**Benchtop robot for PCR set-up**

**Who needs it and why**
- Diagnostic and research laboratories that pipette PCR plates by hand, with errors and contamination.
- The product is a liquid handling robot with one pipetting channel. It works in a closed hood with a UV lamp and HEPA-filtered air.

**What it handles**
- 1 to 200 µL, with liquid level sensing.
- Conductive 200 µL tips, 55 mm long. A filled tip is a 1 g payload; seating or stripping one takes 25 N.
- Six plates or tip racks to ANSI/SLAS 1 and 4 (127.76 x 85.48 mm), up to 384 wells.
- At least sixteen 1.5 or 1.7 mL tubes, eight 0.2 mL tubes and one 5 mL tube.
- A tip crosses the deck within 1 s.
- Used tips leave to a bin on the left with the hood shut.

**Where it stands**
- At most 600 mm wide, on a 750 mm deep bench with its leads plugged in.
- Opens under a shelf at 850 mm.
- At most 40 kg, for two people to lift.
- Wiped daily with 70 % alcohol.
- 230 V mains, 150 W; also usable from 100 to 240 V. RS-232 to the user's computer.

**Safety**
- IEC 61010-1.
- No UV light outside. The lamp goes out and motion stops within 0.2 s when the hood is opened.
- The open hood takes a 50 N push at its edge.
- Leaks carry clean air outward only.

**Business**
- 300 a year.
- Works cost under US$5,000.
- Maker: a sheet-metal and machining shop. No single tool may cost over $5,000, and its press can't fold a U with legs over 400 mm.

**Design reasoning**

## What the tip demands

The 1 g payload is nothing; the 25 N for seating and stripping a tip loads the Z drive, the guides and the arm. Crossing the deck in 1 s means 320 mm at 400 mm/s with 0.1 s ramps: 0.9 s, at 4 m/s². The other load case is a 50 N push on the open hood.

## Carrying one nozzle over six plates

| Layout | At the brief's limits | Verdict |
|---|---|---|
| Moving deck | A 474 mm deck travelling 320 mm needs 794 mm; 600 is allowed | out |
| Bridge on front and rear rails | Stiff, but the front rail stands where plates are loaded, and adds a guide | out |
| Arm cantilevered from a rear beam | Front and sides stay open; the arm must be stiff | chosen |

The six stations stand two across and three deep, at 133 by 89 mm. Tube blocks fill the strip on their left. The nozzle reaches x −200 to 120 and y 51 to 313. The outermost 384-well centres lie at x 118.25 and y 310.75.

The arm is a 40 x 80 x 3 aluminium tube. Its rail and belt run inside, and the head hangs out through a window 40 high. With the head at the front, 25 N bends it by 25 x 316³ / (3 x 69,000 x 522,000) = 0.007 mm. Twist matters more: the nozzle is 71 mm off the arm's middle, so the same force gives 1.8 N m on a section that the window has opened.

## Four axes without encoders

A screw of 10 mm lead would turn at 2,400 rpm for 400 mm/s. X's 48-tooth belt pulley moves 96 mm a turn and needs 250 rpm, where a stepper still pulls. Servos would recover lost steps, but the cost aim favours open-loop steppers with optical home switches. Moving masses are estimates.

| Axis | Needs | Drive gives, rated | Moment on its guide |
|---|---|---|---|
| X | 3.6 kg x 4 = 14 N, plus drag | 39 N | about 8 N m from the overhang: 1.5 kg at 340 mm and 2.1 kg at 130 mm |
| Y | 1.5 kg x 4 = 6 N, plus drag | 20 N | 25 N x 88 mm = 2.2 N m, plus under 1 N m of weight |
| Z | 25 N stripping + 5 N weight | 50 N | 30 N x 49 mm from nut to nozzle = 1.5 N m |
| Plunger | 18.3 N spring + 6 N seal | 50 N | guided by nut and gland |

X runs on two size 20 blocks, Y on one size 15 and Z on one size 9. Their catalogue moments are more than ten times these.

## Measuring 1 µL and 200 µL with one plunger

- A 5 mm plunger gives 0.098 µL per full step of a 1 mm lead, a tenth of the smallest dose.
- A 3 mm plunger needs 28.3 mm of stroke for 200 µL, and a taller head.
- At 4 mm, a step is 0.063 µL and 200 µL takes 15.9 mm of the 20 available.

One spring keeps the plunger on its nut and the nut on one flank of the screw, so reversing loses no stroke. Its rate is 81,500 x 1⁴ / (8 x 12³ x 11.75) = 0.50 N/mm, which gives 18.3 N at the bottom and 8.3 N at the top.

The stainless nozzle is also the level sensor's electrode, so an acetal insulator holds it.

## Getting rid of tips with the hood shut

A driven ejector sleeve would add an actuator to the head. A fixed fork needs none: the nozzle enters its 5.6 mm slot, Z rises, and the 7 mm tip collar stays behind. The tip slides down a 32° chute through the left wall. A cap closes the chute while the lamp burns. A magnet in the cap works a reed switch: no cap, no lamp.

## A hood that keeps in light

A moulded hood breaks the tooling limit. Flat 5 mm tinted acrylic panes, bonded or screwed to a welded aluminium frame, need no tool. Acrylic stops the lamp's UV, so the lamp shines through an opening in the top pane.

The hood hinges at the rear and opens 95°, to 768 mm. Two 150 N struts act 20.4 mm from the pivot when it is shut. Compressed, they push an estimated quarter harder: 2 x 187 x 0.0204 = 7.6 N m against about 9.8 N m of weight, so it stays down and lifts easily.

Open, each hinge lug's heel lands on a pad centred 17 mm from the pivot. A level 50 N push at 392 mm, plus the struts' 4.5 N m, gives 24.1 / (2 x 0.017) = 710 N per pad. The hinge screw's 6 mm shoulder is held from 5 mm inside the bush's middle: 710 x 5 / 20.9 = 170 MPa. A push at a corner could put it all on one hinge, at 340 MPa. Soft 303 stainless yields from 190, so the screw must be ordered in class 70, which yields at 450; the model doesn't name its strength yet.

A switch behind each side pane opens after 1 mm of movement, when the front edge has risen under 2 mm. Each drops one of two relays in series with the lamp. The axes have 0.15 s to ramp down before their steps are cut.

## Air that leaks only outward

A blower behind the filter would draw room air in at every joint between them. Ours presses air down through two H13 cartridges, then through a plenum and 25 slots into the hood. The filter is the last thing the air meets before the clean side.

## Pieces for a laser, a brake and a mill

| Family | Material | Process and what it asks |
|---|---|---|
| Deck | 6061 | Laser-cut, welded to its skirts, then faced from 10 to 8 mm; pin holes reamed last |
| Skirts | 5052, 3 mm | Two U's with legs of 361 and 217 mm; one U would need 578 |
| Housing, plenum, filter cover | steel, 1.2 mm | Laser-cut and folded; corner reliefs |
| Beam, uprights, hinge brackets and lugs, carriages | 6061 | Milled from few sides; round inner corners |
| Arm | 6063 tube | Sawn; window, root and rail seat milled |
| Lamp housing, tube blocks | 6061 | Milled from solid; no casting tool |
| Panes | acrylic | Laser-cut flat, then annealed |
| Nozzle, plunger; insulator, gland | 303 stainless; acetal | Turned; plunger ground |

A steel deck would weigh 17.0 kg against 5.8 kg, and take the robot from 33.7 to 44.9 kg.

Motors, guides, belts, bearings, struts, lamp, filters, fans, switches and the 24 V supply are bought.

## Leads, assembly and service

Five 3 mm leads roll in a trough on top of the beam at a radius of 30 mm, ten diameters. Three go on to the head in a loop; three more hang in a loop across Z.

The welded base comes first, then beam, X axis and deck fittings. Arm and head are built on the bench. The head sits on two pins and comes off by four screws. Electrics, housings, back panel and hood follow. The back panel bares the electrics; four thumb screws free the filter cover.

## Check

The model that follows doesn't yet have the struts on the frame, which holds up its release.

| Target | Verdict |
|---|---|
| 600 mm wide | Met: about 540 over chute cap and lamp cord |
| 750 mm bench | Met: 618 at the lamp cord; about 165 behind the inlet for the mains plug |
| 850 mm shelf | Met: 768 |
| 40 kg | Met: 33.7, which leaves 6.3 for the frame under the struts |
| Six plates, 384 wells | Reach met, with 1.75 mm spare in x; accuracy to be tested, since a full X step is 0.48 mm |
| Tubes | Met: 20, 16 and 1 |
| 1 to 200 µL, level sensing | Stroke met; accuracy and sensing to be tested |
| 1 g; 25 N to seat and strip | Met by drive force; the arm's twist to be tested |
| Deck in 1 s | 0.9 s by calculation; to be tested |
| Tips out, hood shut | The way out is there; how tips fall and slide is to be tested |
| UV kept in | To be tested |
| Lamp off, stop in 0.2 s | Designed for 0.15 s, when the steps are cut; the relays drop sooner. The timing is to be tested |
| 50 N push | Hinge screws hold by calculation if they are of class 70: about 340 MPa at worst against 450; a push at a corner, and the top pane that carries the hinges, are to be tested. The push also tips the robot backward with 50 x 0.768 = 38 N m. A base 470 deep, with its rear feet at y 453, would hold only about 25 N m with the deck cleared and the head at the rear. The base is therefore 578 deep, with its rear feet at y 561. An estimated 31 kg then has its centre of mass at y 376, 185 in front of them, and holds 31 x 9.81 x 0.185 = 56 N m |
| Outward leaks | To be tested |
| Alcohol wiping | Missed: the acrylic round the struts carries an estimated 10 MPa, near its long-term limit, and may craze. The aluminium frame must carry the struts' lower balls in place of the panes. A strap of 2 x 60 mm, hung 135 mm below the frame's edge, would twist by 3 x 2,060 x 135 / (26,000 x 60 x 2³) = 0.07 rad and lean on the pane. A stiffer one, its joint to the frame and its room beside the strut have to be worked out; the added weight means balancing the hood anew. The panes' laser-cut edges are annealed before the hood is put together. Whether annealed acrylic then bears daily alcohol is to be tested |
| 230 V, 150 W | Likely, but not shown: drivers 3.15 A, fan and blower 0.5, lamp 0.45, converter 0.5 and switches 0.25 make at most 4.85 A at 24 V, 116 W; 137 W from the mains at an estimated 85 %. Below about 78 % it would miss, so the supply's efficiency must be had from its maker and the draw measured. The supply takes 100 to 240 V |
| RS-232 | The controller has a DE-9 port; to be tested |
| IEC 61010-1 | To be tested |
| Tool cost, 400 mm legs | Met: no moulds; 361 |
| US$5,000 | Not costed; served by open-loop steppers, the fixed fork and tool-free pieces. Parts and labour must be priced before release |
| 300 a year | Not shown: the shop's hours for each robot have to be worked out and set against its capacity |

Weak spots that stay open: lost steps go unseen between homings. A sample in the wrong well can harm a patient, so the controller must home every axis after each plate and reject the plate if a step count is off, at the cost of some seconds; this isn't in the model yet. Z has no brake, and only friction and the motor's detent hold it with the power off; if they can't be shown to carry the slide's 5 N, it needs a brake. There is no stop button; the hood is the stop. The risk assessment to IEC 61010-1 must bear that out, or a button be added.

design.py (build123d, millimetres) builds the pieces and their assembly, and ends with product, the parts list, where each made piece names the folder of its shop programs. Its other words: bodies: what moves as one, the first standing still; joins: how the copies of a body hold; joints: a tree, each at 0 in the pose drawn; stops: copies that meet at the end of a range; loops: pins that close a linkage; couples: gears, screws, belts and cables; followers: pushed along until they touch; springs: their two ends; cables: drawn only; order: each copy with the way it comes from, and how far; show: about six seconds of the product at work; yearly: how many are made in a year; spec: the ratings, loads, sizes and flows of such a product; drives: what moves each axis; tools: tool points with their payload; unit: two parts of one bought reducer or screw. Part 1 of 5:

FILE: design.py
"""Benchtop liquid handling robot for PCR set-up: three Cartesian axes and one pipetting channel under a hood with UV lamp and HEPA unit."""

import math
from collections import defaultdict
from contextlib import contextmanager

from build123d import *


# Datums: fixed pieces and the hood from the middle of the front face at bench level; pieces of the arm and the head
# from the arm's centre plane; the pipettor from its nozzle's axis; pieces that repeat from their own seat.

# ---------------------------------------------------------------- standards
PITCH = {3: 0.5, 4: 0.7, 5: 0.8, 6: 1, 10: 1}  # M10 is the nozzle's fine thread
CLEAR = {3: 3.4, 4: 4.5, 5: 5.5, 6: 6.6}
PRESS, BEARING_PRESS, LEAD_IN = 0.02, 0.01, 0.5  # seats of pins and bushes, and of ball bearings (N6), are so much under; chamfer at a seat's mouth
SUNK = 2.24  # head of an ISO 10642 screw, in diameters
CLINCH = {3: (4.2, 6.3, 1.5), 4: (5.4, 7.9, 2)}  # self-clinching nut: shank, body, height
NEMA = {23: (56.4, 47.14, 38.1), 17: (42, 31, 22), 14: (35, 26, 22)}  # frame, hole square, pilot
PLATE_L, PLATE_W, WELL_PITCH = 127.76, 85.48, 9  # ANSI/SLAS 1 and 4 microplate
NEST_L, NEST_W = 128.2, 85.9
RELIEF_D, RELIEF_IN = 6.2, 2.4  # a nest's corners are relieved for the standard's sharpest plate, R1.6
SKIN, LIGHT_SKIN = 1.2, 1.5  # steel and aluminium sheet, each bent at one thickness
GRIP, CLIP_T = 0.3, 1.2  # a P-clip or gland closes to so much under its cord; a P-clip's band

# ---------------------------------------------------------------- base
HALF, BACK, TOP = 240, 580, 390
BASE_Z, BASE_D, SKIRT_T = 40, 578, 3
DECK_Z, DECK_T, DECK_STOCK = 90, 8, 2  # the stock is faced off once the base is welded
FOOT_D, FOOT_H, FOOT_X, FOOT_YS = 55, 24, 211, (29, 561)  # the rear feet stand far back, so that a push on the open hood doesn't tip the robot
FOOT_POST_D, FOOT_POST_H = 20, 40
BUMPER_T = 1
BUMPERS = [(-138, 7), (0, 7), (138, 7), (-233, 184), (233, 184)]

# ---------------------------------------------------------------- rear frame and housings
HOUSE_Y, FASCIA_Y, FASCIA_Z, HOUSE_Z = 361, 363, 251, 296
UPRIGHT_T, UPRIGHT_IN, UPRIGHT_YS, UPRIGHT_TOP = 11, 226.6, (FASCIA_Y + SKIN, 457), 293  # the folded housing clears them by 1.2 a side
UPRIGHT_X = UPRIGHT_IN + UPRIGHT_T / 2
UPRIGHT_FOOT_YS, FASCIA_SCREW_Z = (380, 440), 260
BEAM_YS, BEAM_TOP, RAIL_SEAT_Y = (402, 414), 213, 403
BEAM_Y = sum(BEAM_YS) / 2
BEAM_FOOT_XS, BEAM_DOWEL_XS, BEAM_END_ZS = (-180, -60, 60, 180), (-120, 120), (103, 178)
SILL_YS, SILL_H, SILL_XS = (361, 371), 22, (-180, 0, 180)
TROUGH_BACK, TROUGH_XS, TROUGH_SLOT = 457, (-170, 0, 170), (70, 226, 44, 12)  # slot: x, z, length, height
SEAL_W, SEAL_T, SEAL_GIVE, END_SEAL, END_SEAL_GIVE = 16, 6, 1, 4, 1  # foam round the trough keeps the fan's air out of the work chamber
LOOP_R, LOOP_X, LOOP_Y, LOOP_LEADS, SLOT_PITCH = 30, -187, 431, 5, 7  # the leads to the arm are bonded side by side, and roll in the trough
LOOP_CLAMP, LOOP_CLAMP_HOLES, LOOP_FIXED_X, LOOP_MOVING_X = (10, 32, 5.5), 24, -15, -52
LOOP_FLOOR = BEAM_TOP + SKIN
LOOP_TOP = LOOP_FLOOR + 2 * LOOP_R
VENT_Y, VENT_PITCH, VENT_COUNT, VENT_ZS, VENT_W = 485, 11, 8, (219, 280), 2
FAN_AT, FAN_SIDE, FAN_T, FAN_HOLES, FAN_BORE = (514, 216), 80, 25, 71.5, 76
FAN_FILTER_SIDE, FAN_FILTER_T, FAN_GUARD_SIDE, FAN_MAT_ZS, FAN_NOTCH = 86, 10, 82, (5, 8), (36, 3)
PANEL_Y, PANEL_HALF, FLOOR_FRONT, FLOOR_WIDE = BACK, 236, 438, 468  # the back panel comes off, and bares the electrics on their tray
LIP_Y, LIP_W, LIP_Z = PANEL_Y - SKIN, 17, DECK_Z + 3  # it is screwed onto these lips of the housing, and onto the tray's
FLOOR_LIP_HALF, FLOOR_LIP_H, FLOOR_LIP_LOW, FLOOR_LIP_SCREWS = 220, 16, 7, [(x, DECK_Z + 10) for x in (-205, -5, 205)]
PANEL_SCREW_X, PANEL_SCREW_ZS, FLOOR_SCREWS = 229, (115, 193, 271), [(-150, 445), (0, 445), (150, 445)]
PANEL_VENT_AT, PANEL_VENT, PANEL_VENT_PITCH, PANEL_VENT_COUNT = (-205, 257), (50, 3), 7, 24
PLENUM_HALF, PLENUM_YS, PLENUM_Z = 212, (364, 578), 351
TAPE_W, TAPE_T, TAPE_SQUEEZED = 6, 3, 2  # foam under the plenum's edge
RAISED_Z = HOUSE_Z + TAPE_T  # the bars stand on spacers, clear of the foam
OUTLET_Z, OUTLET, OUTLET_PITCH, OUTLET_COUNT = 324, (26, 5), 10, 25  # slots that spread the clean air
BAR_W, BAR_H, BAR_SCREW_YS, PLENUM_SCREW_Y = 20, 12, (420, 540), 562
BAR_X, BAR_Z = PLENUM_HALF - SKIN - BAR_W / 2, RAISED_Z + BAR_H / 2
HEPA_HALF, HEPA_Y, HEPA_D, HEPA_Z = 146, 476, 174, 413  # HEPA_Z: underside of the cover's top
KNOB_X, KNOB_DY, KNOB_D, KNOB_H, PILLAR_D = 73, 78, 13, 7, 10
HEPA_SLOT_L, HEPA_SLOT_W, HEPA_SLOT_PITCH, HEPA_SLOT_ZS = 21, 3, 30, (398, 405)
# The blower presses room air down through two cartridges, so the filter is the last thing that it meets and the plenum leaks only outward
CARTRIDGE, CARTRIDGE_RIM, CARTRIDGE_ZS, GASKET_T, GASKET_SQUEEZED = (144, 145.5, 3), 10, (-35, 5), 6, 4  # its flange, and its body from the flange's underside
CARTRIDGE_X, CARTRIDGE_Z = CARTRIDGE[0] / 2 + 0.3, PLENUM_Z + GASKET_SQUEEZED
PLENUM_RIB, PLENUM_RIB_YS = (16, 20), (PLENUM_YS[0] + 4, PLENUM_YS[1] - 4)  # an angle between the cartridges and one beside each: foot and leg
BOX_HALF, BOX_D, BOX_Z, BOX_INTAKE, BOX_CLAMP_Y, BOX_GROMMET_Z = 135.5, 128, 395, 60, 60, 380
BLOWER_D, BLOWER_H, BLOWER_EAR_T, BLOWER_EARS = 92, 33, 3, [(-45, -28), (-32, 42)]
BLOWER_LEAD = (40, HEPA_Y + 79)  # it is plugged into a sealed socket in the plenum, so that the box comes right off for new cartridges
SOCKET_H, SOCKET_STEM, PLUG_L, PLUG_THREAD = 8, 9, 26, 5.5  # M8 connector, IEC 61076-2-104

# ---------------------------------------------------------------- electrics
FLOOR_Z = DECK_Z + SKIN
BOARD_T, BOARD_HOLE = 1.6, 3.2
CONTROLLER_AT, CONTROLLER, CONTROLLER_HOLES, CONTROLLER_POST = (110, PANEL_Y - 52.3), (160, 100), [(x, y) for x in (-75, 0, 75) for y in (-45, 42)], 10
CONTROLLER_Z = DECK_Z + CONTROLLER_POST
SERIAL_X, SERIAL_Y, SERIAL_HOLES, SERIAL_CUTOUT = -40, CONTROLLER[1] / 2 - 9.12, 25, (32, 13)  # DE-9 socket, from the board's middle
CONTROLLER_SOCKETS = {"X motor": (-58, -43), "Y motor": (-36, -43), "Z motor": (-14, -43), "Plunger motor": (14, -43), "Head": (36, -43),
                      "Y home": (56, -43), "X home": (-74, -28), "Left hood": (60, -26), "Right hood": (72, -28), "Cap": (72, -14), "Fan": (72, 0), "Blower": (72, 14),
                      "Ballast": (72, 28), "Supply": (-71, 20)}
SUPPLY_AT, SUPPLY, SUPPLY_HOLES = (-115, 524), (159, 97, 30), 78
INLET_AT, INLET_CUTOUT, INLET_HOLES = (-20, 190), (28, 48), 40
BALLAST_AT, BALLAST_HOLES, GLAND_AT = (100, 230), 92, (200, 230)
EARTH_AT, BOND_AT = (-70, 160), (-110, 200)  # studs in the back panel: one for the mains earth alone, one for the bonding leads
HOUSING_EARTH, DECK_EARTH, LAMP_EARTH = (-60, 520), (-100, 426), (185, 168.5)
TERMINAL_T, TERMINAL_L, TOOTHED_T = 0.8, 11, 0.5
SWITCH_X, SWITCH_Z, SWITCH_L, SWITCH_HEAD, SWITCH_RANGE = 232.6, 160, 20, 2, (-2, 2)  # a plunger switch in each upright, which the side pane's edge presses to half its travel
SWITCH_BUTTON, SWITCH_NUT_H, SWITCH_ADJUST = (10, 1.5), 3, 2.5  # it is screwed in or out to suit the hung hood, and locked with its nut
SWITCH_NOTCH, SWITCH_THREAD = 30, 12.5  # height of the room for the spanner, and length of thread in the upright
SWITCH_GROOVE, SIGNAL_D = (7, 8.5), 2  # for its lead: width and depth; a switch's lead
REED_AT, REED, CAP_MAGNET = (-226, 115), (6, 19), (3.2, 15, 8)  # a reed switch in the ejector post feels 3.5 mT from the magnet in the chute's cap: no lamp without it, no run with it

# ---------------------------------------------------------------- hood
HOOD_D, HOOD_Z = 360, DECK_Z + BUMPER_T
FRAME_T, FRAME_SIDE, FRAME_TOP, PANE_T = 2, 25, 29, 5
BOND_T = 0.5  # polyurethane between frame and panes, which gives as the acrylic grows with heat
PANE_OUT, PANE_FRONT = HALF - FRAME_T - BOND_T, FRAME_T + BOND_T
PANE_IN, FRONT_PANE_HALF = PANE_OUT - PANE_T, HALF - 2 * FRAME_T
ROOF_Z = TOP - FRAME_T - PANE_T
PANE_TOP, ROOF_PLAY = ROOF_Z - 0.5, 2.5  # the top pane lies over the others, this far clear of the frame
FRAME_SCREWS = [(-212, 15), (0, 15), (212, 15), (-226, 103), (226, 103), (-226, 248), (226, 248)]
REAR_SCREW_X, REAR_SCREW_Y = 215, 343
ANGLE_LEG, ANGLE_DROP, ANGLE_T, ANGLE_BACK = 35, 15, 4, 362  # its short leg swings clear of the head, wherever that stands
BAFFLE_TOP, BAFFLE_FOOT = 367.5, 16  # shuts in light and air between the plenum and that leg
NOTCH_Y, NOTCH_Z, NOTCH_R, NOTCH_GAP, NOTCH_SEAL = 248, 151, 8, 2, 3  # a black foam strip fills the gap, and stops the lamp's light
LAMP_HALF, LAMP_Y, LAMP_W, LAMP_H, LAMP_R, LAMP_WALL = 222, 177.5, 49, 29, 4, 4
LAMP_SCREWS = [(s * 216.5, LAMP_Y + t * 12) for s in (-1, 1) for t in (-1, 1)]
TUBE_L, TUBE_D, TUBE_Z, HOLDER_SEAT, HOLDER_SCREW_X = 288, 16, 400, 409, 160  # T5 8 W tube with G5 caps
LAMP_CEILING, REFLECTOR_T = TOP + LAMP_H - LAMP_WALL, 0.5
CORD_D, CORD_AT, LAMP_GLAND = 4, (195, 403.5), (13, 14, 5)  # the cord is anchored by an M10 gland: its hexagon, its height, and its thread
FINGER_BAY, FINGER_BAY_Z = (36, 46), 407  # room to pinch the tube's middle
PIVOT_Y, PIVOT_Z, PIVOT_R, HOOD_OPEN = 369, 376, 6.5, 95
BRACKET_IN, BRACKET_CHEEK, BRACKET_YS, BRACKET_T, BRACKET_TOP = 213, 7, (362.5, 403), 8, 345
BRACKET_SCREW_ZS = (304, 336)
STAY_T, STAY_W, STAY_Z, STAY_SCREW_ZS = 12, 30, 256, (264, 283)
STAY_X, STAY_Y = UPRIGHT_IN - STAY_T / 2, BRACKET_YS[0] + BRACKET_T + STAY_W / 2
STAY_DOWELS, STAY_DOWEL_L = [(STAY_Y + 9, 262), (STAY_Y - 9, 286)], 20  # a round and a diamond pin place each hinge
SWITCH_Y = HOOD_D + SWITCH_BUTTON[1] - SWITCH_RANGE[0]
SWITCH_SEAT_Y = SWITCH_Y + SWITCH_HEAD + SWITCH_ADJUST + SWITCH_NUT_H
LUG_W, LUG_SCREW_PITCH, LUG_SCREW_Z = 60, 10, 374.5
HEEL_L, HEEL_ROOT, STOP_T, STOP_PAD = 22, 9.5, 4, (18, 10, 3)  # the lug's heel lands on a pad on the bracket's web when the hood is open
STOP_Z = PIVOT_Z - HEEL_L
HINGE_PLAY, HINGE_BUSH_L = 0.5, 6  # play on either side of a bracket's cheek
SHOULDER_D, SHOULDER_PLAY, SHOULDER_SEAT, HINGE_THREAD = 6, 0.03, 8, 9  # the hinge screw's shoulder goes on into the lug, so that its thread takes no bending
LUG_X = HALF - BRACKET_CHEEK - HINGE_PLAY - LUG_W / 2
BALL_D, BALL_OUT, UPPER_BALL, LOWER_BALL = 10, 13, (369, 350), (217, 230)
STRUT_D, STRUT_ROD_D, STRUT_TUBE, STRUT_DISC_D, BALL_STUD_HOLE, BALL_STUD_L = 15, 6, (21, 135), 22, 6.4, 7
STRUT_PIN_D, STRUT_PIN_PITCH = 2.5, 16  # a pin spanner holds the bush while the ball stud is screwed in
STRUT_SPARE = 4  # stroke that is left when the hinges stop the hood
COIL_R, COIL_TURNS = 6.5, 30  # the lamp's coiled cord
COIL_WAY = [(259, 566, 232), (262, 532, 246), (255, 488, 298), (238, 466, 309), (226, 432, 318), (223, 413, 354), (223, 397, 388), (223, 366, 398)]

# ---------------------------------------------------------------- X axis
ARM_X, X_RANGE = -125, (-4, 316)
X_RAIL_Z, X_RAIL_L, RAIL_PITCH = 191, 450, 60
X_RAIL, X_BLOCK = (20, 15.5, 4), (42, 28, 50, 6)  # rail: width, height, groove level; block: width, height, length, gap under it
X_RAIL_XS = [(k - 3.5) * RAIL_PITCH for k in range(8)]
BUFFER_T = 3
X_BLOCK_XS = (BUFFER_T - UPRIGHT_IN - ARM_X - X_RANGE[0] + X_BLOCK[2] / 2, UPRIGHT_IN - BUFFER_T - ARM_X - X_RANGE[1] - X_BLOCK[2] / 2)
X_BLOCK_SCREWS = [(x, X_RAIL_Z + s * 16) for x in X_BLOCK_XS for s in (-1, 1)]
BELT_PITCH, BELT_T, BELT_TOOTH, BELT_SQUEEZE = 2, 0.63, 0.75, 0.1  # GT2: its backing is drawn, and its teeth are left off
X_PULLEY_X, X_PULLEY_Z, X_TEETH, X_BELT_Y, X_BELT_W = 194, 144, 48, 391, 9
X_PULLEY_D = round(X_TEETH * BELT_PITCH / math.pi - 0.5, 1)
X_IDLER, IDLER_RIM, IDLER_SHOULDER = (38, 13, 16, 10), 1.2, 2.5  # idler: flange, width, bearing bore and its depth
SPACER_D, SPACER_H, SPACER_BORE = 12, 7.5, 5.2
CARRIAGE_YS, CARRIAGE_XS, CARRIAGE_ZS = (367, RAIL_SEAT_Y - X_BLOCK[1]), (-80, 32), (X_PULLEY_Z + SKIN / 2, 242)
ANCHOR_X, ANCHOR_W, ANCHOR_H, ANCHOR_SCREW_DX = -32, 25, 9, 9
ANCHOR_Z = X_PULLEY_Z + X_PULLEY_D / 2 + BELT_T - BELT_SQUEEZE
CLAMP_L, CLAMP_T, CLAMP_HOLES, CLAMP_OFFSET = 18, 4, 8, 7.5  # offset: screws to the belt's middle
X_SENSOR_X, CABLE_ARM_SCREW_XS = ARM_X + ANCHOR_X - 10, (-12, -2)
SENSOR_HOLES, SENSOR_BASE, SENSOR_BEAM = 19, 3, 8.5

# ---------------------------------------------------------------- arm and Y axis
ARM_W, ARM_ZS, ARM_WALL, ARM_FRONT, CAP_T, CAP_R = 40, (165, 245), 3, 10, 4, 1.5
ARM_IN, ARM_Z, ARM_SKIM = ARM_W / 2 - ARM_WALL, sum(ARM_ZS) / 2, 0.5
ARM_SEAT = ARM_IN + ARM_SKIM  # the extrusion is milled to this half width under the rail and at its root
SPIGOT_PLAY, SPIGOT_R, ROUGH_PLAY = 0.05, 3.5, 0.3  # play on milled walls, and on those left as extruded
WINDOW_YS, WINDOW_H = (27, 351), 40
Y_RANGE, Y_RAIL_Z, Y_BLOCK_Y, Y_RAIL_YS = (-185, 77), 192, 244, (28, 350)
Y_RAIL, Y_BLOCK, Y_BLOCK_HOLES = (15, 12.5, 3.5), (34, 24, 57, 4.5), 26
Y_RAIL_SCREW_YS = [33 + k * RAIL_PITCH for k in range(6)]
Y_BLOCK_SCREWS = [(Y_BLOCK_Y + s * Y_BLOCK_HOLES / 2, Y_RAIL_Z + t * Y_BLOCK_HOLES / 2) for s in (-1, 1) for t in (-1, 1)]
CAP_STOP_Y = Y_BLOCK_Y + Y_RANGE[0] - Y_BLOCK[2] / 2 - BUFFER_T
SPIGOT_Y = Y_BLOCK_Y + Y_RANGE[1] + Y_BLOCK[2] / 2 + BUFFER_T
CAP_SCREW, ROOT_SCREWS = (19, 207), [(360, 197), (360, 222)]
ROOT_PINS, ROOT_PIN_HOLE = [(360, 186), (360, 235)], 4.1  # coiled pins hold the arm's faced end against the carriage
GROOVE_PITCH, GROOVE_W, GROOVE_L = 9, 3, 66
Y_IDLER_Y, Y_PULLEY_Y, Y_TEETH, Y_BELT_Z, Y_BELT_W = 29, 338, 30, 231.5, 6
Y_IDLER_RANGE = (-1.5, 4.5)  # forward it tensions the belt; pushed back, it lets the belt over the pulley's flange
Y_PULLEY_D, Y_IDLER = round(Y_TEETH * BELT_PITCH / math.pi - 0.5, 1), (23, 10, 13, 8)
Y_CLAMP_Y = Y_BLOCK_Y - 7
MOTOR_PLATE_T, Y_PLATE_YS, Y_PLATE_SCREWS, Y_SENSOR_Y = 6, (279, 359), [(x, 300) for x in (-12, 0, 12)], 286
Y_MOTOR_Z = ARM_ZS[1] + MOTOR_PLATE_T
CLIPS = [(205, 175), (335, 238)]  # where the head's cable is held on the arm's right side
RIBBON_XS, RIBBON_D = (25, 28, 31), 3

# ---------------------------------------------------------------- head and Z axis
Y_BLOCK_X = ARM_SEAT - Y_BLOCK[1]
Y_CARRIAGE_T, Y_SPACER_T, Y_SPACER_YS, Y_SPACER_H, HEAD_PLATE_T = 9.5, 8, (217, 267), 36, 8
HEAD_MOUNT_SCREWS, HEAD_DOWEL_YS = [(y, Y_RAIL_Z + s * 12) for y in (223, 247) for s in (-1, 1)], (222, 260)  # clear of the Z rail, so that the head comes off whole
HEAD_PLATE_XS = (Y_BLOCK_X - Y_CARRIAGE_T - Y_SPACER_T - HEAD_PLATE_T, Y_BLOCK_X - Y_CARRIAGE_T - Y_SPACER_T)
HEAD_PLATE_X = sum(HEAD_PLATE_XS) / 2
HEAD_XS, HEAD_YS, HEAD_ZS = (-101, 39), (204, 276), (163, 376)
HEAD_LEFT_Z, HEAD_RIGHT_Z, HEAD_SLANT_X, HEAD_NOTCH = 222, 264, -34, (18, 303)
HEAD_SCREW_ZS = (173, 290)
NOZZLE_X, NOZZLE_Y, Z_RANGE = -71, 236, (-90, 2)
Z_RAIL, Z_BLOCK, Z_RAIL_ZS, Z_BLOCK_Z = (9, 6.5, 1.8), (20, 10, 40, 2), (180, 320), 295
Z_RAIL_SCREW_ZS, Z_RIB = [Z_RAIL_ZS[0] + 10 + 20 * k for k in range(7)], (2, 1)  # the rail lies against the rib: width and height
Z_BLOCK_SCREWS = [(NOZZLE_Y + s * 7.5, Z_BLOCK_Z + t * 8) for s in (-1, 1) for t in (-1, 1)]
Z_PLATE_Z, Z_SCREW_AT, Z_LEAD, Z_SCREW_L = 332, (-28.5, 260), 4, 116
MOTOR_Z = Z_PLATE_Z + MOTOR_PLATE_T
Z_PLATE_SCREW_YS, Z_SENSOR_AT, Z_LEAD_HOLE = (214, 234), (-37, 219), (223, 324)
FLAG_PIN_Z = Z_PLATE_Z - SENSOR_BEAM - 1  # the pin still breaks the beam at the upper stop
SLIDE_T, SLIDE_ZS, LUG_T, Z_NUT_HOLES = 5.5, (272, Z_PLATE_Z - Z_RANGE[1]), 8, 16
SLIDE_XS = (HEAD_PLATE_XS[0] - Z_BLOCK[1] - SLIDE_T, HEAD_PLATE_XS[0] - Z_BLOCK[1])
Z_STOP = (258, SLIDE_ZS[0] + Z_RANGE[0] - 2.5)  # a dowel, on which the slide itself lands
# The slide's three leads are separate, and hang one inside the other in a loop between a clamp on each motor plate, at a radius of eight diameters or more
LEAD_CLAMP, LEAD_CLAMP_HOLES, LEAD_CLAMP_X, LEAD_LOOP_Z = (10, 24, 5), 16, -13, 276  # x of the slide's clamp, from the nozzle; z of the loop's centre
LEAD_CLAMP_Y, LEAD_CLAMP_Z = Z_SCREW_AT[1] + NEMA[14][0] / 2, Z_PLATE_Z + MOTOR_PLATE_T / 2
SHELF_Z, SHELF_YS, SHELF_RIGHT, SHELF_SCREWS, SHELF_CLIP = 297, (207, 276), 35, [(213, 279), (227, 279)], (229, 287)  # the clip stands back, so that the cable bends gently with the head at the front
HEAD_BOARD_AT, HEAD_BOARD, HEAD_BOARD_HOLES, HEAD_BOARD_POST = (-1, 242), (38, 66), [(x, y) for x in (-15, 15) for y in (-29, 29)], 6
HEAD_BOARD_Z = SHELF_Z + HEAD_BOARD_POST
HEAD_SOCKETS = {"Logic in": (13, -17), "Z in": (13, -3.5), "Plunger in": (13, 9), "Z home": (-13, -19), "Z motor": (-13, -8), "Plunger motor": (-13, 4), "Plunger home": (-13, 15), "Probe": (0, 27)}
Y_FLAG_YS, Y_FLAG_SCREW_YS = (207, 231), (219, 227)  # it breaks the beam from Y = 55 to the rear stop: homing Z, then Y, then X keeps a tip clear of the fork

# ---------------------------------------------------------------- pipettor: 12.57 uL a millimetre
PLUNGER_D, STROKE, PLUNGER_LEAD, PLUNGER_SCREW_L = 4, 20, 1, 33
BODY_XS, BODY_W, BODY_Z, EAR_T = (-11, SLIDE_XS[0] - NOZZLE_X), 24, 270, 5
EAR_SCREWS = [(s * 16.5, z) for s in (-1, 1) for z in (280, 308)]
BODY_TOP_SCREWS, INSULATOR_SCREWS = [(16.5, -6.5), (16.5, 6.5)], [(-7.5, -8.5), (7.5, 8.5)]
NUT_L, NUT_XS, NUT_W, NUT_PLAY = 26, (-9, 9), 16, 0.1
NUT_Z = Z_PLATE_Z - STROKE - NUT_L
PLUNGER_HEAD, PLUNGER_FLANGE, PLUNGER_NECK, PLUNGER_L = (10, 8.5), (13, 1), (10, 7), 43.5
PLUNGER_HOLLOW, PLUNGER_GROOVE, PLUNGER_PIN_X, PLUNGER_PIN_Z = (6.5, 10), (8.2, 2.8), 5.45, 6  # the screw's end enters the head, so the pin lies beside it in a groove
# One spring, 8 to 18 N, holds the plunger against its nut and the nut against the screw's flanks, whichever way the seal drags
SPRING_D, SPRING_WIRE, SPRING_COILS, SPRING_FREE, SPRING_FITTED, SPRING_PILOT = 13, 1, 11.75, 55, 18.5, (10.8, 1.5)
SEAL_CORD, SEAL_SEAT, SEAL_MOUTH = 1.5, (6.6, 1.7), 7.1  # the ring is squeezed 13 %, and fills 80 % of its room and all its length
GLAND_D, GLAND_ROOF, GLAND_SKIRT, GLAND_THREAD, GLAND_SLOT = 13, 1.3, 8.2, 6.5, 1.5
P_SENSOR_X, PIN_D, PIN_L = -16, 2.5, 14
INSULATOR_D, INSULATOR_FLANGE, INSULATOR_SKIRT, INSULATOR_SPIGOT, INSULATOR_BORE = 16, (30, 4), (16, 20), 6, 13.5
NOZZLE_D, NOZZLE_FLATS, NOZZLE_COLLAR, NOZZLE_RELIEF, NOZZLE_THREAD = 14, 12, 3, (8.6, 2), 14.5
TAG_T, NOZZLE_Z, CONE, NOZZLE_BORE, AIR_WAY = 0.5, 229, (4.4, 5, 7), 4.2, 2
TIP_L, TIP_COLLAR = 55, (7, 8)
PROBE_BOARD_AT, PROBE_BOARD, PROBE_BOARD_HOLES, PROBE_BOARD_POST = (2.5, 294), (30, 21), [(11, -6), (11, 6), (-9.5, -6.5)], 3  # the level sensor rides with the nozzle
PROBE_PADS = {"Nozzle": (-2.5, -8), "Lead": (-11.5, 2)}
PROBE_CLIP = (13, 294)  # the screw of the clip that holds the board's lead on the body's back

# ---------------------------------------------------------------- deck
STATION_PITCH, ROW_PITCH, STATION_Y = 133, 89, 188  # so that Y reaches the last row of a 384-well plate
DECK_RAIL_L, DECK_RAIL_H, DECK_RAIL_END, DECK_RAIL_SCREW = 288, 8, 22, 138
DECK_RAIL_DOWEL_X = 6.5  # a round and a diamond pin under each rail set the nests' length
RACK_BASE_T, RACK_POST_H, RACK_TOP_T, RACK_POST_D, RACK_POSTS = 6, 44, 6, 8, (117, 75)
RACK_OPENING, TRAY, TRAY_HOLE, LATCH_X = (109, 73), (114, 80, 4), 5.6, -60
LATCH_D, LATCH_NECK, LATCH_RELIEF, LATCH_FLAT, LATCH_T = 15, 5.6, (3, 1.5), 2.9, 3
TRAY_RIM, TRAY_RIM_GAPS = (1.2, 6), (80, 24)  # the tray's raised corners: wall and height; what is open between them
RACK_TOP_Z = DECK_Z + RACK_BASE_T + RACK_POST_H
TRAY_Z = RACK_TOP_Z + RACK_TOP_T
BLOCK_X, BLOCK_W, BLOCK_H, BLOCK_DOWEL_XS = -176, 58, 34, (23, -13)  # unequal, so that a block goes on one way only
REAGENT_Y, REAGENT_L, MIX_Y, MIX_L, REAGENT_DOWEL_Y, MIX_DOWEL_Y = 130, 164, 245, 62, 76, 25
TUBE_BORE, PCR_BORE, PCR_X, MIX_BORE = 11, 6.2, -15, 16.5  # 1.5 and 1.7 mL, 0.2 mL and 5 mL tubes
BORE_DEPTH, PCR_DEPTH = 30, 17  # deeper than the tubes' cones, so that their walls stand them upright
CHUTE_Y, CHUTE_SIDE, CHUTE_WALL, CHUTE_SLOPE, CHUTE_LIP, CHUTE_TOP = 310, 40, 3, 32, (-242, 92), 146
CHUTE_SCREW_RUNS, CHUTE_CAP_T = (22, 42), 7
POST_T, POST_W, POST_TOP, POST_SHOULDER, FORK_T, FORK_SLOT = 12, 24, 211, 150, 3, 5.6
POST_X, POST_Y = ARM_X + NOZZLE_X, CHUTE_Y + CHUTE_SIDE / 2 + POST_T / 2
POST_FOOT_XS, CHUTE_PANE_ZS = (-222, -194), (102, 138)

RIGHT, LEFT, REAR, FRONT, UP, DOWN = (1, 0, 0), (-1, 0, 0), (0, 1, 0), (0, -1, 0), (0, 0, 1), (0, 0, -1)
SIDES = (-1, 1)
CUT, ON_BASE = Mode.SUBTRACT, (Align.CENTER, Align.CENTER, Align.MIN)


# ================================================================ features
def at(point, way=UP, along=None):
    """A place whose z points along way."""
    return Location(Plane(point, x_dir=along, z_dir=way))


def span(middle, size):
    return middle - size / 2, middle + size / 2


def grid(middle, sizes):
    """The corners of a hole pattern."""
    return [(u, v) for u in span(middle[0], sizes[0]) for v in span(middle[1], sizes[1])]


def square(middle, side):
    return grid(middle, (side, side))


def on_x(x, points):
    return [(x, y, z) for y, z in points]


def on_y(y, points):
    return [(x, y, z) for x, z in points]


def on_z(z, points):
    return [(x, y, z) for x, y in points]


def rect(us, vs, r=0):
    return [(us[0], vs[0], r), (us[1], vs[0], r), (us[1], vs[1], r), (us[0], vs[1], r)]


def outline(corners):
    """A polygon; a third number rounds its corner."""
    with BuildSketch() as sketch:
        Polygon(*[c[:2] for c in corners], align=None)
        for c in corners:
            if len(c) > 2 and c[2]:
                fillet(sketch.vertices().sort_by_distance((*c[:2], 0))[0], c[2])
    return sketch.sketch


def slots(points, length, width, angle=0):
    with BuildSketch() as sketch:
        with Locations(*points):
            SlotOverall(length, width, rotation=angle)
    return sketch.sketch


def plate(axis, ends, shape, mode=Mode.ADD):
    """Extrudes a sketch or corners, drawn in (y, z), (x, z) or (x, y), along that axis from end to end."""
    low, high = sorted(ends)
    plane = {"x": Plane.YZ.offset(low), "y": Plane.XZ.offset(-high), "z": Plane.XY.offset(low)}[axis]
    extrude(plane * (outline(shape) if isinstance(shape, list) else shape), amount=high - low, dir=plane.z_dir, mode=mode)


def block(xs, ys, zs, mode=Mode.ADD):
    plate("z", zs, rect(xs, ys), mode)


def rods(points, way, d, length, mode=Mode.ADD):
    with Locations(*[at(p, way) for p in points]):
        Cylinder(d / 2, length, align=ON_BASE, mode=mode)


def holes(points, way, d, depth):
    rods(points, way, d, depth, CUT)


def tapped(points, way, d, depth):
    """Blind threads; the tap drill goes three pitches further."""
    holes(points, way, d, depth)
    holes(points, way, round(d - PITCH[d], 1), depth + 3 * PITCH[d])


def countersunk(points, way, d, depth):
    holes(points, way, CLEAR[d], depth)
    with Locations(*[at(p, way) for p in points]):
        Cone(SUNK * d / 2, CLEAR[d] / 2, (SUNK * d - CLEAR[d]) / 2, align=ON_BASE, mode=CUT)


def seats(points, way, d, depth):
    """Bores that locate something, each with a lead-in."""
    holes(points, way, d, depth)
    with Locations(*[at(p, way) for p in points]):
        Cone(d / 2 + LEAD_IN, d / 2, LEAD_IN, align=ON_BASE, mode=CUT)


def counterbored(points, way, d, depth, bore, sink):
    holes(points, way, CLEAR[d], depth)
    holes(points, way, bore, sink)


def turned(profile, mode=Mode.ADD):
    """Revolves (diameter, z) corners about z."""
    revolve(Plane.XZ * outline([(c[0] / 2, *c[1:]) for c in profile]), Axis.Z, mode=mode)


def flange(start, end, out, fold, height, t):
    """A right-angle bend of radius t, and its leg. start to end: the sheet's edge on its inner face; height: over the outer face."""
    plane = Plane(start, x_dir=out, z_dir=Vector(out).cross(Vector(fold)))
    with BuildSketch() as section:
        with Locations((0, t)):
            Circle(2 * t)
            Circle(t, mode=CUT)
            Rectangle(2 * t, 2 * t, align=(Align.MIN, Align.MAX), mode=Mode.INTERSECT)
        with Locations((t, t)):
            Rectangle(t, height - 2 * t, align=(Align.MIN, Align.MIN))
    run = Vector(end) - Vector(start)
    extrude(plane * section.sketch, amount=run.length, dir=run.normalized())


def pan(xs, ys, top, height, t):
    """A sheet with four flanges folded down; xs, ys and top are its outside."""
    (x0, x1), (y0, y1), z = (xs[0] + 2 * t, xs[1] - 2 * t), (ys[0] + 2 * t, ys[1] - 2 * t), top - t
    relief = 0.2
    block((x0, x1), (y0, y1), (z, top))
    for x, out in ((x0, LEFT), (x1, RIGHT)):
        flange((x, y0 + relief, z), (x, y1 - relief, z), out, DOWN, height, t)
        side = (xs[0], xs[0] + t) if out == LEFT else (xs[1] - t, xs[1])
        block(side, (ys[0] + t + relief, ys[1] - t - relief), (top - height, top - 3 * t))
    for y, out in ((y0, FRONT), (y1, REAR)):
        flange((x0 + relief, y, z), (x1 - relief, y, z), out, DOWN, height, t)
        side = (ys[0], ys[0] + t) if out == FRONT else (ys[1] - t, ys[1])
        block((xs[0] + t + relief, xs[1] - t - relief), side, (top - height, top - 3 * t))


def hexagon(across, zs, mode=Mode.ADD):
    with BuildSketch() as sketch:
        RegularPolygon(across / 2, 6, major_radius=False)
    plate("z", zs, sketch.sketch, mode)


def ring(bore, d, height):
    with BuildPart() as piece:
        turned([(bore, 0), (d, 0), (d, height), (bore, height)])
    return piece.part


# ================================================================ base
FEET = [(s * FOOT_X, y) for s in SIDES for y in FOOT_YS]
UPRIGHT_FEET = [(s * UPRIGHT_X, y) for s in SIDES for y in UPRIGHT_FOOT_YS]
SILL_FEET = [(x, sum(SILL_YS) / 2) for x in SILL_XS]
POST_FEET = [(x, POST_Y) for x in POST_FOOT_XS]
DECK_RAIL_SCREWS = [(s * STATION_PITCH, STATION_Y + t * DECK_RAIL_SCREW) for s in (-1, 0, 1) for t in SIDES] + [(s * (STATION_PITCH + 4), STATION_Y) for s in SIDES]
DECK_RAIL_DOWELS = [[(s * STATION_PITCH + (s or 1) * DECK_RAIL_DOWEL_X, STATION_Y + t * DECK_RAIL_SCREW) for s in (-1, 0, 1)] for t in SIDES]
REAGENT_DOWELS, MIX_DOWELS = (list(zip(BLOCK_DOWEL_XS, (y, -y))) for y in (REAGENT_DOWEL_Y, MIX_DOWEL_Y))
BLOCK_DOWELS = [(BLOCK_X + x, y0 + y) for y0, pair in ((REAGENT_Y, REAGENT_DOWELS), (MIX_Y, MIX_DOWELS)) for x, y in pair]


def make_deck():
    x, front, rear = HALF - SKIRT_T, SKIRT_T, BASE_D - SKIRT_T
    with BuildPart() as deck:
        plate("z", (DECK_Z - DECK_T, DECK_Z), rect((-x, x), (front, rear), SKIRT_T))
        holes(on_z(DECK_Z, [(x, BEAM_Y) for x in BEAM_FOOT_XS]), DOWN, CLEAR[6], DECK_T)
        holes(on_z(DECK_Z, UPRIGHT_FEET + SILL_FEET + POST_FEET), DOWN, CLEAR[4], DECK_T)
        seats(on_z(DECK_Z, [(x, BEAM_Y) for x in BEAM_DOWEL_XS] + BLOCK_DOWELS + sum(DECK_RAIL_DOWELS, [])), DOWN, 5 - PRESS, DECK_T)
        holes(on_z(DECK_Z, DECK_RAIL_SCREWS), DOWN, 3, DECK_T)
        holes(on_z(DECK_Z, [DECK_EARTH] + FLOOR_SCREWS), DOWN, 4, DECK_T)
        holes(on_z(DECK_Z, SUPPLY_SCREWS), DOWN, 8, DECK_T)  # room for the screw heads under the electrics tray
    return deck.part


def make_skirt(face, inward):
    """The base's band is two U's, since the brake takes no deeper one; their seam is dressed flush."""
    x, inner = HALF - 2 * SKIRT_T, face + inward[1] * SKIRT_T
    with BuildPart() as skirt:
        block((-x, x), (face, inner), (BASE_Z, DECK_Z))
        for s in SIDES:
            flange((s * x, inner, BASE_Z), (s * x, inner, DECK_Z), (s, 0, 0), inward, abs(HOUSE_Y - face), SKIRT_T)
    return skirt.part


def make_front_skirt():
    return make_skirt(0, REAR)


def make_rear_skirt():
    return make_skirt(BASE_D, FRONT)


def make_foot_post():
    with BuildPart() as post:
        turned([(0, 0), (FOOT_POST_D - 1, 0), (FOOT_POST_D, 0.5), (FOOT_POST_D, FOOT_POST_H), (0, FOOT_POST_H)])
        holes([(0, 0, 0)], UP, 10, 21)  # M10 for the levelling foot
        holes([(0, 0, 0)], UP, 8.5, 26)
    return post.part


# ================================================================ rear frame
X_MOTOR_SCREWS = square((-X_PULLEY_X, X_PULLEY_Z), NEMA[23][1])
X_SENSOR_SCREWS = [(X_SENSOR_X, z) for z in span(X_PULLEY_Z, SENSOR_HOLES)]
BEAM_LEAD_HOLES = [(X_SENSOR_X + 16, 112), (-203, 108)]  # leads of the X switch and the cap's switch
LOOP_SCREW_YS = span(LOOP_Y, LOOP_CLAMP_HOLES)
LOOP_FIXED_SCREWS, LOOP_MOVING_SCREWS = ([(x, y) for y in LOOP_SCREW_YS] for x in (LOOP_FIXED_X, LOOP_MOVING_X))
LANES = [(LOOP_LEADS - 1) / 2 - k for k in range(LOOP_LEADS)]


def make_beam():
    front, rear = BEAM_YS
    with BuildPart() as beam:
        block((-UPRIGHT_IN, UPRIGHT_IN), BEAM_YS, (DECK_Z, BEAM_TOP))
        block((-UPRIGHT_IN, UPRIGHT_IN), (front, RAIL_SEAT_Y), (X_RAIL_Z - X_RAIL[0] / 2, BEAM_TOP), CUT)  # the rail lies against this shoulder
        holes([(x, rear, X_RAIL_Z) for x in X_RAIL_XS], FRONT, 5, rear - front)
        seats([(-X_PULLEY_X, rear, X_PULLEY_Z)], FRONT, NEMA[23][2] + 0.1, rear - front)  # NEMA 23 pilot
        holes(on_y(rear, X_MOTOR_SCREWS), FRONT, 4, rear - front)
        holes(on_y(rear, X_SENSOR_SCREWS), FRONT, 3, rear - front)
        holes(on_y(rear, BEAM_LEAD_HOLES), FRONT, 8, rear - front)
        plate("y", BEAM_YS, slots([(X_PULLEY_X, X_PULLEY_Z)], 11.5, CLEAR[5]), CUT)  # tensions the belt
        tapped([(x, BEAM_Y, DECK_Z) for x in BEAM_FOOT_XS], UP, 6, 14)
        seats([(x, BEAM_Y, DECK_Z) for x in BEAM_DOWEL_XS], UP, 5.02, 10)
        tapped([(x, BEAM_Y + 0.5, BEAM_TOP) for x in TROUGH_XS], DOWN, 4, 9)
        for s in SIDES:
            tapped([(s * UPRIGHT_IN, BEAM_Y, z) for z in BEAM_END_ZS], (-s, 0, 0), 5, 11)
    return beam.part


def make_upright(side):
    inner, outer, inward = side * UPRIGHT_IN, side * (UPRIGHT_IN + UPRIGHT_T), (-side, 0, 0)
    (wide, deep), groove = SWITCH_GROOVE, (SWITCH_SEAT_Y + SWITCH_THREAD, UPRIGHT_YS[1] + 5)
    with BuildPart() as upright:
        block((inner, outer), UPRIGHT_YS, (DECK_Z, UPRIGHT_TOP))
        plate("x", (inner, outer), rect((HOOD_D - 5, SWITCH_SEAT_Y), span(SWITCH_Z, SWITCH_NOTCH), 4), CUT)
        countersunk([(outer, BEAM_Y, z) for z in BEAM_END_ZS], inward, 5, UPRIGHT_T)
        seats(on_x(inner, STAY_DOWELS), (side, 0, 0), 4 - PRESS, UPRIGHT_T)
        holes([(outer, STAY_Y, z) for z in STAY_SCREW_ZS], inward, 5, UPRIGHT_T)
        tapped([(side * UPRIGHT_X, y, DECK_Z) for y in UPRIGHT_FOOT_YS], UP, 4, 10)
        tapped([(side * UPRIGHT_X, UPRIGHT_YS[0], FASCIA_SCREW_Z)], REAR, 3, 8)
        holes([(side * SWITCH_X, SWITCH_SEAT_Y, SWITCH_Z)], REAR, 6, SWITCH_THREAD + wide)
        plate("x", (outer, outer - side * deep), slots([(sum(groove) / 2, SWITCH_Z)], groove[1] - groove[0], wide), CUT)
    return upright.part


def make_left_upright():
    return make_upright(-1)


def make_right_upright():
    return make_upright(1)


def make_sill():
    with BuildPart() as sill:
        block(span(0, 2 * UPRIGHT_IN - 1), SILL_YS, (DECK_Z, DECK_Z + SILL_H))
        tapped(on_z(DECK_Z, SILL_FEET), UP, 4, 10)
    return sill.part


def make_trough():
    x, edge = UPRIGHT_IN - 0.6, TROUGH_BACK - 2 * SKIN
    with BuildPart() as trough:
        block((-x, x), (RAIL_SEAT_Y, edge), (BEAM_TOP, BEAM_TOP + SKIN))
        flange((-x, edge, BEAM_TOP + SKIN), (x, edge, BEAM_TOP + SKIN), REAR, UP, HOUSE_Z - SKIN - 0.8 - BEAM_TOP, SKIN)
        holes([(x, BEAM_Y + 0.5, BEAM_TOP) for x in TROUGH_XS], UP, CLEAR[4], SKIN)
        plate("y", (edge, TROUGH_BACK), slots([TROUGH_SLOT[:2]], *TROUGH_SLOT[2:]), CUT)
        holes(on_z(BEAM_TOP, LOOP_FIXED_SCREWS), UP, CLINCH[3][0], SKIN)
    return trough.part


def make_trough_seal():
    """Stuck behind the trough's wall and the uprights; the housing presses back the edge that stands proud of them."""
    x, top, ys = HALF - SKIN + SEAL_GIVE, HOUSE_Z - SKIN + SEAL_GIVE, (TROUGH_BACK, TROUGH_BACK + SEAL_T)
    with BuildPart() as seal:
        plate("y", ys, [(-x, FLOOR_Z), (x, FLOOR_Z), (x, top, SKIN + SEAL_GIVE), (-x, top, SKIN + SEAL_GIVE)])
        block((SEAL_W - x, x - SEAL_W), ys, (FLOOR_Z, top - SEAL_W), CUT)
        holes([(s * SWITCH_X, TROUGH_BACK, SWITCH_Z) for s in SIDES], REAR, SIGNAL_D, SEAL_T)
    return seal.part


def make_end_seal():
    """Stuck on an upright; the trough's floor presses on it."""
    with BuildPart() as seal:
        block(span(0, END_SEAL), (BEAM_YS[1], TROUGH_BACK), (BEAM_TOP + END_SEAL_GIVE - END_SEAL, BEAM_TOP + END_SEAL_GIVE))
    return seal.part


# ================================================================ housings
BAR_SCREWS = [(s * BAR_X, y) for s in SIDES for y in BAR_SCREW_YS]
BLOWER_SCREWS = [(x, HEPA_Y + y) for x, y in BLOWER_EARS]
PANEL_SCREWS = [(s * PANEL_SCREW_X, z) for s in SIDES for z in PANEL_SCREW_ZS]
CONTROLLER_SCREWS = [(CONTROLLER_AT[0] + x, CONTROLLER_AT[1] + y) for x, y in CONTROLLER_HOLES]
SUPPLY_SCREWS = [(x, SUPPLY_AT[1]) for x in span(SUPPLY_AT[0], SUPPLY_HOLES)]
INLET_SCREWS = [(x, INLET_AT[1]) for x in span(INLET_AT[0], INLET_HOLES)]
BALLAST_SCREWS = [(x, BALLAST_AT[1]) for x in span(BALLAST_AT[0], BALLAST_HOLES)]
KNOBS = grid((0, HEPA_Y), (2 * KNOB_X, 2 * KNOB_DY))
FILTER_WINDOW = [size - 2 * CARTRIDGE_RIM for size in CARTRIDGE[:2]]
GASKET_OUTLINE, GASKET_WINDOW = (rect(span(0, size[0]), span(0, size[1]), 3) for size in (CARTRIDGE, FILTER_WINDOW))

def make_housing():
    x, under, front, rear = HALF - 2 * SKIN, HOUSE_Z - SKIN, FASCIA_Y + 2 * SKIN, LIP_Y - 2 * SKIN
    with BuildPart() as housing:
        block((-x, x), (front, BACK), (under, HOUSE_Z))
        flange((SKIN - x, front, under), (x - SKIN, front, under), FRONT, DOWN, HOUSE_Z - FASCIA_Z, SKIN)
        for s in SIDES:
            wall = (s * (HALF - SKIN), s * HALF)
            flange((s * x, front + 0.2, under), (s * x, rear - 0.2, under), (s, 0, 0), DOWN, HOUSE_Z - DECK_Z, SKIN)
            block(wall, (HOUSE_Y, rear), (DECK_Z, HOUSE_Z - 3 * SKIN))
            flange((wall[0], rear, LIP_Z), (wall[0], rear, HOUSE_Z - 4 * SKIN), REAR, (-s, 0, 0), LIP_W, SKIN)
            plate("z", (under, HOUSE_Z), rect(span(s * STAY_X, STAY_T + 1), span(STAY_Y, STAY_W + 1), 0.5), CUT)
        holes(on_y(FASCIA_Y, [(s * UPRIGHT_X, FASCIA_SCREW_Z) for s in SIDES]), REAR, CLEAR[3], SKIN)
        holes(on_y(LIP_Y, PANEL_SCREWS), FRONT, CLINCH[3][0], SKIN)
        holes(on_z(HOUSE_Z, [HOUSING_EARTH]), DOWN, 4, SKIN)
        holes(on_z(HOUSE_Z, BAR_SCREWS), DOWN, CLINCH[4][0], SKIN)
        holes(on_z(HOUSE_Z, [BLOWER_LEAD]), DOWN, 9, SKIN)
        plate("x", (-HALF, SKIN - HALF), slots([(VENT_Y + k * VENT_PITCH, sum(VENT_ZS) / 2) for k in range(VENT_COUNT)], VENT_ZS[1] - VENT_ZS[0], VENT_W, 90), CUT)
        holes(on_x(HALF, [FAN_AT]), LEFT, FAN_BORE, SKIN)
        holes(on_x(HALF, square(FAN_AT, FAN_HOLES)), LEFT, CLEAR[4], SKIN)
    return housing.part


def make_electrics_tray():
    edge, narrow, lip = LIP_Y - 2 * SKIN, UPRIGHT_IN - 1, FLOOR_LIP_HALF
    with BuildPart() as tray:
        plate("z", (DECK_Z, FLOOR_Z), [(-narrow, FLOOR_FRONT, 2), (narrow, FLOOR_FRONT, 2), (narrow, FLOOR_WIDE), (PANEL_HALF, FLOOR_WIDE),
                                       (PANEL_HALF, edge), (-PANEL_HALF, edge), (-PANEL_HALF, FLOOR_WIDE), (-narrow, FLOOR_WIDE)])
        flange((-lip, edge, FLOOR_Z), (lip, edge, FLOOR_Z), REAR, UP, FLOOR_LIP_H, SKIN)
        block(span(CONTROLLER_AT[0], CONTROLLER[0] + 4), (edge, LIP_Y), (DECK_Z + FLOOR_LIP_LOW, DECK_Z + FLOOR_LIP_H), CUT)  # the lip is lower behind the board
        holes(on_z(DECK_Z, FLOOR_SCREWS), UP, CLEAR[4], SKIN)
        holes(on_z(DECK_Z, SUPPLY_SCREWS), UP, CLEAR[3], SKIN)
        holes(on_z(DECK_Z, CONTROLLER_SCREWS), UP, CLINCH[3][0], SKIN)
        holes(on_y(LIP_Y, FLOOR_LIP_SCREWS), FRONT, CLINCH[3][0], SKIN)
    return tray.part


def make_back_panel():
    wall, (vent_x, vent_z) = (LIP_Y, PANEL_Y), PANEL_VENT_AT
    with BuildPart() as panel:
        plate("y", wall, rect((-PANEL_HALF, PANEL_HALF), (DECK_Z, HOUSE_Z - SKIN - 0.3), 1))
        holes(on_y(PANEL_Y, INLET_SCREWS), FRONT, CLINCH[3][0], SKIN)
        holes(on_y(PANEL_Y, PANEL_SCREWS + FLOOR_LIP_SCREWS + BALLAST_SCREWS), FRONT, CLEAR[3], SKIN)
        holes(on_y(PANEL_Y, [EARTH_AT, BOND_AT]), FRONT, 4, SKIN)
        holes(on_y(PANEL_Y, [GLAND_AT]), FRONT, 12.2, SKIN)
        plate("y", wall, slots([(vent_x + k * PANEL_VENT_PITCH, vent_z) for k in range(PANEL_VENT_COUNT)], *PANEL_VENT, 90), CUT)
        plate("y", wall, rect(span(INLET_AT[0], INLET_CUTOUT[0]), span(INLET_AT[1], INLET_CUTOUT[1]), 1), CUT)  # IEC 60320 C14 inlet module
        plate("y", wall, rect(span(CONTROLLER_AT[0] + SERIAL_X, SERIAL_CUTOUT[0]), span(CONTROLLER_Z + BOARD_T + 6.3, SERIAL_CUTOUT[1]), 1), CUT)  # DE-9
    return panel.part


def make_plenum():
    """Holds filtered air, a little above the room's pressure."""
    with BuildPart() as plenum:
        pan((-PLENUM_HALF, PLENUM_HALF), PLENUM_YS, PLENUM_Z, PLENUM_Z - HOUSE_Z - TAPE_SQUEEZED, SKIN)
        holes(on_z(PLENUM_Z, KNOBS), DOWN, CLEAR[4], SKIN)
        holes(on_z(PLENUM_Z, [BLOWER_LEAD]), DOWN, 8.2, SKIN)
        for s in SIDES:
            plate("z", (PLENUM_Z - SKIN, PLENUM_Z), rect(span(s * CARTRIDGE_X, FILTER_WINDOW[0]), span(HEPA_Y, FILTER_WINDOW[1]), 3), CUT)
            holes([(s * PLENUM_HALF, PLENUM_SCREW_Y, BAR_Z)], (-s, 0, 0), CLEAR[4], SKIN)
            holes([(s * BAR_X, PLENUM_YS[0], BAR_Z)], REAR, CLEAR[4], SKIN)
        plate("y", (PLENUM_YS[0], PLENUM_YS[0] + SKIN), slots([((k - OUTLET_COUNT // 2) * OUTLET_PITCH, OUTLET_Z) for k in range(OUTLET_COUNT)], *OUTLET, 90), CUT)
    return plenum.part


def make_plenum_rib():
    """Stiffens the cartridges' seat, so that their gaskets stay squeezed all round."""
    (foot, leg), (front, rear), under = PLENUM_RIB, PLENUM_RIB_YS, PLENUM_Z - 2 * SKIN
    edge = 2 * SKIN - foot / 2
    with BuildPart() as rib:
        block((edge, foot / 2), PLENUM_RIB_YS, (under, under + SKIN))
        flange((edge, front, under), (edge, rear, under), LEFT, DOWN, leg, SKIN)
    return rib.part


def make_baffle():
    x, edge = PLENUM_HALF, PLENUM_YS[0] + 2 * SKIN
    with BuildPart() as baffle:
        block((-x, x), (edge, PLENUM_YS[0] + BAFFLE_FOOT), (PLENUM_Z, PLENUM_Z + SKIN))
        flange((-x, edge, PLENUM_Z + SKIN), (x, edge, PLENUM_Z + SKIN), FRONT, UP, BAFFLE_TOP - PLENUM_Z, SKIN)
    return baffle.part


def make_plenum_tape():
    x, (front, rear) = PLENUM_HALF + 0.5, (PLENUM_YS[0] - 0.5, PLENUM_YS[1] + 0.5)
    with BuildPart() as tape:
        block((-x, x), (front, rear), (HOUSE_Z, RAISED_Z))
        block((TAPE_W - x, x - TAPE_W), (front + TAPE_W, rear - TAPE_W), (HOUSE_Z, RAISED_Z), CUT)
    return tape.part


def make_plenum_bar():
    front, rear = PLENUM_YS[0] + SKIN, PLENUM_YS[1] - SKIN - 1
    with BuildPart() as bar:
        block(span(0, BAR_W), (front, rear), span(0, BAR_H))
        holes([(0, y, BAR_H / 2) for y in BAR_SCREW_YS], DOWN, CLEAR[4], BAR_H)
        tapped([(0, front, 0)], REAR, 4, 9)
        tapped([(BAR_W / 2, PLENUM_SCREW_Y, 0)], LEFT, 4, 9)
    return bar.part


def make_filter_cover():
    with BuildPart() as cover:
        pan((-HEPA_HALF, HEPA_HALF), span(HEPA_Y, HEPA_D), HEPA_Z + SKIN, HEPA_Z + SKIN - PLENUM_Z - 0.5, SKIN)
        holes(on_z(HEPA_Z, KNOBS), UP, CLEAR[4], SKIN)
        inlets = slots([(HEPA_Y + (k - 1.5) * HEPA_SLOT_PITCH, z) for k in range(4) for z in HEPA_SLOT_ZS], HEPA_SLOT_L, HEPA_SLOT_W)
        for s in SIDES:
            plate("x", (s * HEPA_HALF, s * (HEPA_HALF - SKIN)), inlets, CUT)
    return cover.part


def make_filter_clamp():
    """Its edge presses on the blower box, and so the cartridges onto their gaskets."""
    x = BOX_HALF - 2 * SKIN
    with BuildPart() as clamp:
        block((-x, x), (2 * SKIN, 16), (-SKIN, 0))
        flange((-x, 2 * SKIN, -SKIN), (x, 2 * SKIN, -SKIN), FRONT, DOWN, HEPA_Z - BOX_Z, SKIN)
    return clamp.part


def make_blower_box():
    """Stands on the cartridges' flanges, and holds the blower's pressure over them."""
    with BuildPart() as box:
        pan((-BOX_HALF, BOX_HALF), span(HEPA_Y, BOX_D), BOX_Z, BOX_Z - CARTRIDGE_Z - CARTRIDGE[2], SKIN)
        holes([(0, HEPA_Y, BOX_Z)], DOWN, BOX_INTAKE, SKIN)
        holes(on_z(BOX_Z, BLOWER_SCREWS), DOWN, CLEAR[4], SKIN)
        holes([(0, HEPA_Y + BOX_D / 2, BOX_GROMMET_Z)], FRONT, 9, SKIN)
    return box.part


def make_pillar(d, length, screw):
    with BuildPart() as pillar:
        turned([(0, 0), (d - 1, 0), (d, 0.5), (d, length - 0.5), (d - 1, length), (0, length)])
        tapped([(0, 0, 0)], UP, screw, 2.5 * screw)
        tapped([(0, 0, length)], DOWN, screw, 2.5 * screw)
    return pillar.part


def make_filter_pillar():
    return make_pillar(PILLAR_D, HEPA_Z - PLENUM_Z, 4)


def make_filter_gasket():
    with BuildPart() as gasket:
        plate("z", (0, GASKET_T), GASKET_OUTLINE)
        plate("z", (0, GASKET_T), GASKET_WINDOW, CUT)
    return gasket.part


# ================================================================ hinges and hood
REAR_SCREWS = [(k * REAR_SCREW_X, REAR_SCREW_Y) for k in (-1, 0, 1)]
LUG_SCREWS = [(x, LUG_SCREW_Z) for s in SIDES for x in span(s * LUG_X, LUG_SCREW_PITCH)]


def make_hinge_stay():
    with BuildPart() as stay:
        block(span(0, STAY_T), span(STAY_Y, STAY_W), (STAY_Z, BRACKET_TOP))
        holes([(-STAY_T / 2, STAY_Y, z) for z in STAY_SCREW_ZS], RIGHT, CLEAR[5], STAY_T)
        holes(on_x(-STAY_T / 2, STAY_DOWELS), RIGHT, 4 + PRESS, STAY_T)
        tapped([(0, STAY_Y - STAY_W / 2, z) for z in BRACKET_SCREW_ZS], REAR, 4, 10)
    return stay.part


def make_hinge_bracket(side):
    front, rear = BRACKET_YS
    cheek = (side * (HALF - BRACKET_CHEEK), side * HALF)
    with BuildPart() as bracket:
        plate("x", cheek, [(front, HOUSE_Z), (rear, HOUSE_Z, 2), (PIVOT_Y + PIVOT_R - 1.5, PIVOT_Z + PIVOT_R), (front, PIVOT_Z + PIVOT_R, 2)])
        plate("x", (side * BRACKET_IN, cheek[0]), [(front, HOUSE_Z), (front + BRACKET_T, HOUSE_Z), (front + BRACKET_T, BRACKET_TOP), (front + STOP_T, STOP_Z - 3, 6.5),
                                                   (front + STOP_T, STOP_Z + STOP_PAD[1]), (front + 3, BAFFLE_TOP), (front, BAFFLE_TOP)])
        seats([(cheek[1], PIVOT_Y, PIVOT_Z)], (-side, 0, 0), 8 - PRESS, BRACKET_CHEEK)  # for the bush
        holes([(cheek[1], *UPPER_BALL)], (-side, 0, 0), 6, BRACKET_CHEEK)
        counterbored([(side * STAY_X, front, z) for z in BRACKET_SCREW_ZS], REAR, 4, BRACKET_T, 7.5, 4)
    return bracket.part


def make_left_hinge_bracket():
    return make_hinge_bracket(-1)


def make_right_hinge_bracket():
    return make_hinge_bracket(1)


def shut(y, z):
    """Where a point of the open hood lies when the hood is shut."""
    arm = Vector(y - PIVOT_Y, z - PIVOT_Z).rotate(Axis.Z, HOOD_OPEN)
    return PIVOT_Y + arm.X, PIVOT_Z + arm.Y
